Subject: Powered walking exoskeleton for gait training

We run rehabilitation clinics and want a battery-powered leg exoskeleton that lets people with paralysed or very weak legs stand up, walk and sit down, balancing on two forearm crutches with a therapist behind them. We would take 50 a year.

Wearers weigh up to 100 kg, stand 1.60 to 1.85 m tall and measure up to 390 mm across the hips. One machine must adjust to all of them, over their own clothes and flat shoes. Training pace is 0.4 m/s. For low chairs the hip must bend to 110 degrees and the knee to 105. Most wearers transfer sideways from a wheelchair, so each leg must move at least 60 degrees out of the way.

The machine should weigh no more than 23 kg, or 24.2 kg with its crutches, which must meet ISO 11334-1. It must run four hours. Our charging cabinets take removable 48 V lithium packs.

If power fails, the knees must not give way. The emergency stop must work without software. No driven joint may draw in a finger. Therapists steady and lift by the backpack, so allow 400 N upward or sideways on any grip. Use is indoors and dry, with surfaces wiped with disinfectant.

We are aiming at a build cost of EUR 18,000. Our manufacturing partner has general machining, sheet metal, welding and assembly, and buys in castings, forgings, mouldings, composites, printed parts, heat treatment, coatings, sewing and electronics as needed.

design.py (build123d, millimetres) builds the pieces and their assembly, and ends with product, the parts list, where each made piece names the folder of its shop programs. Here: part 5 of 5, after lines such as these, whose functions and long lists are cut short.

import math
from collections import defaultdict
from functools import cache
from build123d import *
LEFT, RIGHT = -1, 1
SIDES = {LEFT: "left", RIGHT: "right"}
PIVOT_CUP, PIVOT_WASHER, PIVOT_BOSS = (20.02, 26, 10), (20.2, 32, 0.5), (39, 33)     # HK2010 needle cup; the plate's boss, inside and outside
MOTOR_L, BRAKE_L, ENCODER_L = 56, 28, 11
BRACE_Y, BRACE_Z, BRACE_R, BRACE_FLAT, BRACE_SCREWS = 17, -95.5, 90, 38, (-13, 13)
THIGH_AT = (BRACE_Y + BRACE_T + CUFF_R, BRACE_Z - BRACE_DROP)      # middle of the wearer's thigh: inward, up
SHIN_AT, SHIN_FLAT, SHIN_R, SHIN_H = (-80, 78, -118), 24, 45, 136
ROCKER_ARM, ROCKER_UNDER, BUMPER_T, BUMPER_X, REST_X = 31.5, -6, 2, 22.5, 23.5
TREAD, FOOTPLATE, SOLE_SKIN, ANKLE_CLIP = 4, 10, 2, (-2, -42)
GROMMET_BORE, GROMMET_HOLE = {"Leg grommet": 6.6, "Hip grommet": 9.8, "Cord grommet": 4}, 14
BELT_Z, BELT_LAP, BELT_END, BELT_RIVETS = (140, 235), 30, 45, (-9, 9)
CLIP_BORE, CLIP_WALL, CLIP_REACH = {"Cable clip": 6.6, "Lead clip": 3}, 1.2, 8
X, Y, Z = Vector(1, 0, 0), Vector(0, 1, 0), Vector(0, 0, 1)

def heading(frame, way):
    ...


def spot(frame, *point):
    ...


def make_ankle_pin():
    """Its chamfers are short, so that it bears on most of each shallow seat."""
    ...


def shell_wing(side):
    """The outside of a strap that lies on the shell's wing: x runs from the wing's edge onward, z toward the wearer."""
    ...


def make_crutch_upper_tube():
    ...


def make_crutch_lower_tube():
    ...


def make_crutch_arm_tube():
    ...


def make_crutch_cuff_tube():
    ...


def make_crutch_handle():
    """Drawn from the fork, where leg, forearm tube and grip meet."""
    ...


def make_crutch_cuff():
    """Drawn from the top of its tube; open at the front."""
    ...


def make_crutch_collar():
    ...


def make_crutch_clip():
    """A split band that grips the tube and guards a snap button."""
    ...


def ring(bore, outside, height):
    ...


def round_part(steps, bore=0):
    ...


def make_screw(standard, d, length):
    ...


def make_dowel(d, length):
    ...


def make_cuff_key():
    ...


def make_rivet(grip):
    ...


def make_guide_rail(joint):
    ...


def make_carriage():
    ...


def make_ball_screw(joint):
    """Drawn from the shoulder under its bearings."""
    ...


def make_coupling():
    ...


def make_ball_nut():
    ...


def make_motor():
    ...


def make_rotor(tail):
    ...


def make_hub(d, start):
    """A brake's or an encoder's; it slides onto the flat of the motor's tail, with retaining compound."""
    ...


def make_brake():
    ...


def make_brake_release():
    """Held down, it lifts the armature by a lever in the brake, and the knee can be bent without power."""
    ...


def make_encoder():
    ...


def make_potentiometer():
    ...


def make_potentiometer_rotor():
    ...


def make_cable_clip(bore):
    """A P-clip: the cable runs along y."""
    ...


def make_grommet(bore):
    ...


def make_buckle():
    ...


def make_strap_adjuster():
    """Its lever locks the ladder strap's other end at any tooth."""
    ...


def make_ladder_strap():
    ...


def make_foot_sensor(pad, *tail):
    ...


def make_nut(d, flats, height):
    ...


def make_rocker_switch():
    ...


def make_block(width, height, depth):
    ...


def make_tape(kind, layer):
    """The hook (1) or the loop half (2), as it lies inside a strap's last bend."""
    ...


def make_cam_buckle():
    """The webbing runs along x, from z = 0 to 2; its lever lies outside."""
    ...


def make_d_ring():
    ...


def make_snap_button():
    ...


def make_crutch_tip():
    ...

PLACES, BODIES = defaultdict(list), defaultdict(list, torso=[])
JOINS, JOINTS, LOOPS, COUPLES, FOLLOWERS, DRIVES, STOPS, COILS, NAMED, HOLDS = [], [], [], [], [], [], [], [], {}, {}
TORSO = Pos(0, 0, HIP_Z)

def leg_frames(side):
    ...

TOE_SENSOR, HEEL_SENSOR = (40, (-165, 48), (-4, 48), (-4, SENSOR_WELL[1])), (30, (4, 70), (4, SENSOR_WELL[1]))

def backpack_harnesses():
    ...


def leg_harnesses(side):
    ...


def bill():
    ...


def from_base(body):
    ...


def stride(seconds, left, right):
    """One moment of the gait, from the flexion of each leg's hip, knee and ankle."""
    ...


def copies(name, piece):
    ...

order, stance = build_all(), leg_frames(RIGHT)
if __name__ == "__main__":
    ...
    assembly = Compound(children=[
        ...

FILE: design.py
        *copies("Thrust bearing inner", ring(8, 12.5, 7)),  # Thrust bearing inner
        *copies("Locknut", round_part([(16, 6.5), (16, 1), (12, 1), (12, 0)], 8)),  # Locknut
        *copies("Motor", make_motor()),  # Motor
        *copies("Hip rotor", make_rotor(9)),  # Hip rotor
        *copies("Encoder", make_encoder()),  # Encoder
        *copies("Encoder disc", make_hub(12, 1)),  # Encoder disc
        *copies("Coupling", make_coupling()),  # Coupling
        *copies("Needle cup", ring(8.03, 12, 10)),  # Needle cup
        *copies("Long pin", make_dowel(8, 30)),  # Long pin
        *copies("Short pin", make_dowel(8, 22)),  # Short pin
        *copies("Knuckle pin", make_dowel(8, 40)),  # Knuckle pin
        *copies("Ankle pin", make_ankle_pin()),  # Ankle pin
        *copies("Pivot bearing", ring(*PIVOT_CUP)),  # Pivot bearing
        *copies("Thrust washer", ring(*PIVOT_WASHER)),  # Thrust washer
        *copies("Cable clip", make_cable_clip(CLIP_BORE["Cable clip"])),  # Cable clip
        *copies("Lead clip", make_cable_clip(CLIP_BORE["Lead clip"])),  # Lead clip
        *copies("Washer", ring(6.4, 12, 1.6)),  # Washer
        *copies("Stub bush", ring(14, 16.04, 15)),  # Stub bush
        *copies("Thrust bush", round_part([(25.8, 0), (25.8, -1), (22.04, -1), (22.04, -12)], 20)),  # Thrust bush
        *copies("Thigh hook tape", make_tape("Thigh", 1)),  # Thigh hook tape
        *copies("Thigh loop tape", make_tape("Thigh", 2)),  # Thigh loop tape
        *copies("Knee rail", make_guide_rail("knee")),  # Knee rail
        *copies("Knee carriage", make_carriage()),  # Knee carriage
        *copies("Knee ball nut", make_ball_nut()),  # Knee ball nut
        *copies("Knee ball screw", make_ball_screw("knee")),  # Knee ball screw
        *copies("Knee rotor", make_rotor(BRAKE_L + 9)),  # Knee rotor
        *copies("Brake", make_brake()),  # Brake
        *copies("Brake hub", make_hub(18, 0.5)),  # Brake hub
        *copies("Brake release", make_brake_release()),  # Brake release
        *copies("Cuff key", make_cuff_key()),  # Cuff key
        *copies("Toe sensor", make_foot_sensor(*TOE_SENSOR)),  # Toe sensor
        *copies("Heel sensor", make_foot_sensor(*HEEL_SENSOR)),  # Heel sensor
        *copies("Buckle", make_buckle()),  # Buckle
        *copies("Ladder strap", make_ladder_strap()),  # Ladder strap
        *copies("Strap adjuster", make_strap_adjuster()),  # Strap adjuster
        *copies("Ankle bumper", ring(9, 18, BUMPER_T)),  # Ankle bumper
        *copies("Ankle bush", ring(10.04, 12.04, 20)),  # Ankle bush
        *copies("Hardened rest", round_part([(9.6, 0), (10, -0.2), (10, -3.5), (9, -4)])),  # Hardened rest
        *copies("Wide washer", ring(4.3, 12, 1)),  # Wide washer
        *copies("Nut", make_nut(4, 7, 3.2)),  # Nut
        *copies("Shin hook tape", make_tape("Shin", 1)),  # Shin hook tape
        *copies("Shin loop tape", make_tape("Shin", 2)),  # Shin loop tape
        *copies("Stop switch", round_part([(28, 7), (30, 0), (22, 0), (22, -32)])),  # Stop switch
        *copies("Stop button", round_part([(26, 24), (37, 21), (38, 13), (18, 12), (18, 7)])),  # Stop button
        *copies("Switch nut", ring(22, 28, 6)),  # Switch nut
        *copies("Power switch", make_rocker_switch()),  # Power switch
        *copies("Leg grommet", make_grommet(GROMMET_BORE["Leg grommet"])),  # Leg grommet
        *copies("Hip grommet", make_grommet(GROMMET_BORE["Hip grommet"])),  # Hip grommet
        *copies("Cord grommet", make_grommet(GROMMET_BORE["Cord grommet"])),  # Cord grommet
        *copies("Potentiometer", make_potentiometer()),  # Potentiometer
        *copies("Potentiometer rotor", make_potentiometer_rotor()),  # Potentiometer rotor
        *copies("Display", make_block(68, 28, 8)),  # Display
        *copies("Key", round_part([(7.5, 12), (9, 11), (9, 6), (6, 6), (6, 0)])),  # Key
        *copies("Cord bush", round_part([(5.4, 9), (6.8, 2), (6.8, 0), (5.5, 0), (5.5, -2), (6.8, -2), (5.5, -3.5)], 4)),  # Cord bush
        *copies("D-ring", make_d_ring()),  # D-ring
        *copies("Cam buckle", make_cam_buckle()),  # Cam buckle
        *copies("Belt hook tape", make_tape("Belt", 1)),  # Belt hook tape
        *copies("Belt loop tape", make_tape("Belt", 2)),  # Belt loop tape
        *copies("Crutch handle", make_crutch_handle()),  # Crutch handle
        *copies("Crutch upper tube", make_crutch_upper_tube()),  # Crutch upper tube
        *copies("Crutch lower tube", make_crutch_lower_tube()),  # Crutch lower tube
        *copies("Crutch tip", make_crutch_tip()),  # Crutch tip
        *copies("Crutch arm tube", make_crutch_arm_tube()),  # Crutch arm tube
        *copies("Crutch cuff tube", make_crutch_cuff_tube()),  # Crutch cuff tube
        *copies("Crutch cuff", make_crutch_cuff()),  # Crutch cuff
        *copies("Crutch clip", make_crutch_clip()),  # Crutch clip
        *copies("Snap button", make_snap_button()),  # Snap button
        *copies("Crutch collar", make_crutch_collar()),  # Crutch collar
        *copies("Button screw M3x10", make_screw("ISO7380", 3, 10)),  # Button screw M3x10
        *copies("Button screw M3x5", make_screw("ISO7380", 3, 5)),  # Button screw M3x5
        *copies("Button screw M3x6", make_screw("ISO7380", 3, 6)),  # Button screw M3x6
        *copies("Button screw M3x8", make_screw("ISO7380", 3, 8)),  # Button screw M3x8
        *copies("Button screw M4x10", make_screw("ISO7380", 4, 10)),  # Button screw M4x10
        *copies("Button screw M4x16", make_screw("ISO7380", 4, 16)),  # Button screw M4x16
        *copies("Button screw M4x8", make_screw("ISO7380", 4, 8)),  # Button screw M4x8
        *copies("Button screw M5x18", make_screw("ISO7380", 5, 18)),  # Button screw M5x18
        *copies("Button screw M5x20", make_screw("ISO7380", 5, 20)),  # Button screw M5x20
        *copies("Button screw M6x12", make_screw("ISO7380", 6, 12)),  # Button screw M6x12
        *copies("Button screw M6x25", make_screw("ISO7380", 6, 25)),  # Button screw M6x25
        *copies("Cap screw M3x10", make_screw("ISO4762", 3, 10)),  # Cap screw M3x10
        *copies("Cap screw M3x12", make_screw("ISO4762", 3, 12)),  # Cap screw M3x12
        *copies("Cap screw M3x16", make_screw("ISO4762", 3, 16)),  # Cap screw M3x16
        *copies("Cap screw M3x6", make_screw("ISO4762", 3, 6)),  # Cap screw M3x6
        *copies("Cap screw M3x8", make_screw("ISO4762", 3, 8)),  # Cap screw M3x8
        *copies("Cap screw M4x12", make_screw("ISO4762", 4, 12)),  # Cap screw M4x12
        *copies("Cap screw M4x16", make_screw("ISO4762", 4, 16)),  # Cap screw M4x16
        *copies("Cap screw M5x16", make_screw("ISO4762", 5, 16)),  # Cap screw M5x16
        *copies("Cap screw M5x20", make_screw("ISO4762", 5, 20)),  # Cap screw M5x20
        *copies("Cap screw M6x12", make_screw("ISO4762", 6, 12)),  # Cap screw M6x12
        *copies("Cap screw M6x20", make_screw("ISO4762", 6, 20)),  # Cap screw M6x20
        *copies("Cap screw M6x22", make_screw("ISO4762", 6, 22)),  # Cap screw M6x22
        *copies("Cap screw M6x30", make_screw("ISO4762", 6, 30)),  # Cap screw M6x30
        *copies("Cap screw M6x40", make_screw("ISO4762", 6, 40)),  # Cap screw M6x40
        *copies("Cover screw M3x20", make_screw("ISO7380", 3, 20)),  # Cover screw M3x20
        *copies("Dowel 4x18", make_dowel(4, 18)),  # Dowel 4x18
        *copies("Dowel 5x10", make_dowel(5, 10)),  # Dowel 5x10
        *copies("Dowel 5x12", make_dowel(5, 12)),  # Dowel 5x12
        *copies("Dowel 5x18", make_dowel(5, 18)),  # Dowel 5x18
        *copies("Dowel 5x22", make_dowel(5, 22)),  # Dowel 5x22
        *copies("Dowel 6x16", make_dowel(6, 16)),  # Dowel 6x16
        *copies("Dowel 8x14", make_dowel(8, 14)),  # Dowel 8x14
        *copies("Rivet 4x3.5", make_rivet(3.5)),  # Rivet 4x3.5
        *copies("Rivet 4x5", make_rivet(5)),  # Rivet 4x5
        *copies("Rivet 4x5.8", make_rivet(5.8)),  # Rivet 4x5.8
        *copies("Rivet 4x6.3", make_rivet(6.3)),  # Rivet 4x6.3
        *copies("Set screw M3x5", make_screw("ISO4026", 3, 5)),  # Set screw M3x5
        *copies("Set screw M4x10", make_screw("ISO4026", 4, 10)),  # Set screw M4x10
        *copies("Set screw M4x6", make_screw("ISO4026", 4, 6)),  # Set screw M4x6
        *copies("Set screw M5x16", make_screw("ISO4026", 5, 16)),  # Set screw M5x16
        *copies("Sunk screw M3x10", make_screw("ISO10642", 3, 10)),  # Sunk screw M3x10
        *copies("Sunk screw M4x10", make_screw("ISO10642", 4, 10)),  # Sunk screw M4x10
        *copies("Sunk screw M4x12", make_screw("ISO10642", 4, 12)),  # Sunk screw M4x12
        *copies("Sunk screw M4x16", make_screw("ISO10642", 4, 16)),  # Sunk screw M4x16
        *copies("Sunk screw M4x6", make_screw("ISO10642", 4, 6)),  # Sunk screw M4x6
        *copies("Sunk screw M5x16", make_screw("ISO10642", 5, 16)),  # Sunk screw M5x16
        *copies("Tapping screw 2.9x13", make_screw("TAPPING", 2.9, 13)),  # Tapping screw 2.9x13
        *copies("Tapping screw 2.9x9.5", make_screw("TAPPING", 2.9, 9.5)),  # Tapping screw 2.9x9.5
    ])

    product = {
        "name": "Ekso lower-limb exoskeleton", "yearly": 50, "balances": True,  # it walks, and the wearer balances it with the crutches
        "pieces": bill(), "bodies": BODIES, "joins": JOINS, "joints": from_base("torso"), "loops": LOOPS, "couples": COUPLES, "followers": FOLLOWERS,
        "drives": DRIVES, "stops": STOPS, "springs": COILS, "order": order,
        # Rails: VBAT 46.8 V from two packs, each by a 20 A fuse and a diode. +48V is VBAT behind a transistor switch (80 V, 200 A), precharged through a diode and 47 ohms;
        #   it feeds the hip amplifiers and, by 10 A fuses, the knee boards. Over 57.3 V a comparator puts the braking resistor across it, by a 5 A fuse. SWITCHED is VBAT
        #   behind a 2 A fuse and the power switch; from it the main board and each knee board make their own +12V (0.5 A), +5V (0.5 A) and +3V3 (0.6 A).
        # Stop, by two wired channels: one contact drops STOP, which gates all four amplifiers and both brake coils; the other opens the transistor switch.
        # Hip motors (4.8 A, 16 A peak), encoders and potentiometers: amplifiers on the main board, by the hip harnesses.
        # Knee motors, brakes (0.15 A by a 0.5 A fuse, set without current), encoders and potentiometers: knee boards, by the knee and angle harnesses.
        # Heel and toe sensors: knee boards, by the foot harnesses. Knee boards: power, STOP and CAN by the leg harnesses. Pendant: main board, by its cord.
        "harnesses": [*backpack_harnesses(), *leg_harnesses(LEFT), *leg_harnesses(RIGHT)],
        # A wearer of 100 kg stands on the footplates; each leg swings a thigh of 10 kg and a shank and foot of 6.
        "tools": [{"on": f"{piece}-{k}", "at": spot(leg_frames(side)[frame], 0, -side * y, z), "payload_kg": kg} for k, side in enumerate(SIDES, 1)
                  for piece, frame, y, z, kg in (("Shin shell", "shank", *SHIN_AT[1:], 6), ("Thigh strap", "knuckle", *THIGH_AT, 10))],
        "stands": False, "beside": [name for name in BODIES["torso"] if name.startswith(("Crutch", "Snap"))],  # worn; the wearer holds the crutches
        "show": [stride(0.8, (22, 6, -6), (-12, 4, 10)), stride(0.8, (6, 8, 2), (-10, 36, 0)), stride(0.8, (0, 7, 7), (30, 64, 0)),
                 stride(0.8, (-12, 4, 10), (22, 6, -6)), stride(0.8, (-10, 36, 0), (6, 8, 2)), stride(1.2, (72, 85, 0), (0, 7, 7)),
                 stride(0.8, (32, 39, 10), (-1, 9, 10))],
        "spec": {"grams": 24200, "volts": 48, "run_hours": 4,  # 23 kg, and an estimated 0.6 kg for each crutch
                 "loads": [{"on": "Shin shell-2", "newtons": 1020, "way": heading(stance["shank"], -X),  # the shin, at the knee's peak torque
                            "at": spot(stance["shank"], SHIN_AT[0], -SHIN_AT[1], SHIN_AT[2])},
                           {"on": "Right thigh brace-1", "newtons": 400, "way": [1, 0, 0], "at": spot(stance["knuckle"], BRACE_FLAT / 2 + BRACE_R, -THIGH_AT[0], THIGH_AT[1])},
                           {"on": "Right footplate-1", "newtons": 1220, "way": [0, 0, 1],  # wearer and machine on the ball of one foot
                            "at": spot(stance["foot"], TOE_SENSOR[1][0], -TOE_SENSOR[1][1], TREAD)},
                           {"on": "Back shell-1", "newtons": 530, "way": [-1, 0, 0],  # one side's belts, at the hips' peak torque
                            "at": spot(TORSO * shell_wing(RIGHT), -BELT_LAP / 2, -sum(BELT_Z) / 2, 2)},
                           {"on": "Handle-1", "newtons": 400, "way": [0, 0, 1]}, {"on": "Handle-2", "newtons": 400, "way": [0, 1, 0]}]},
    }
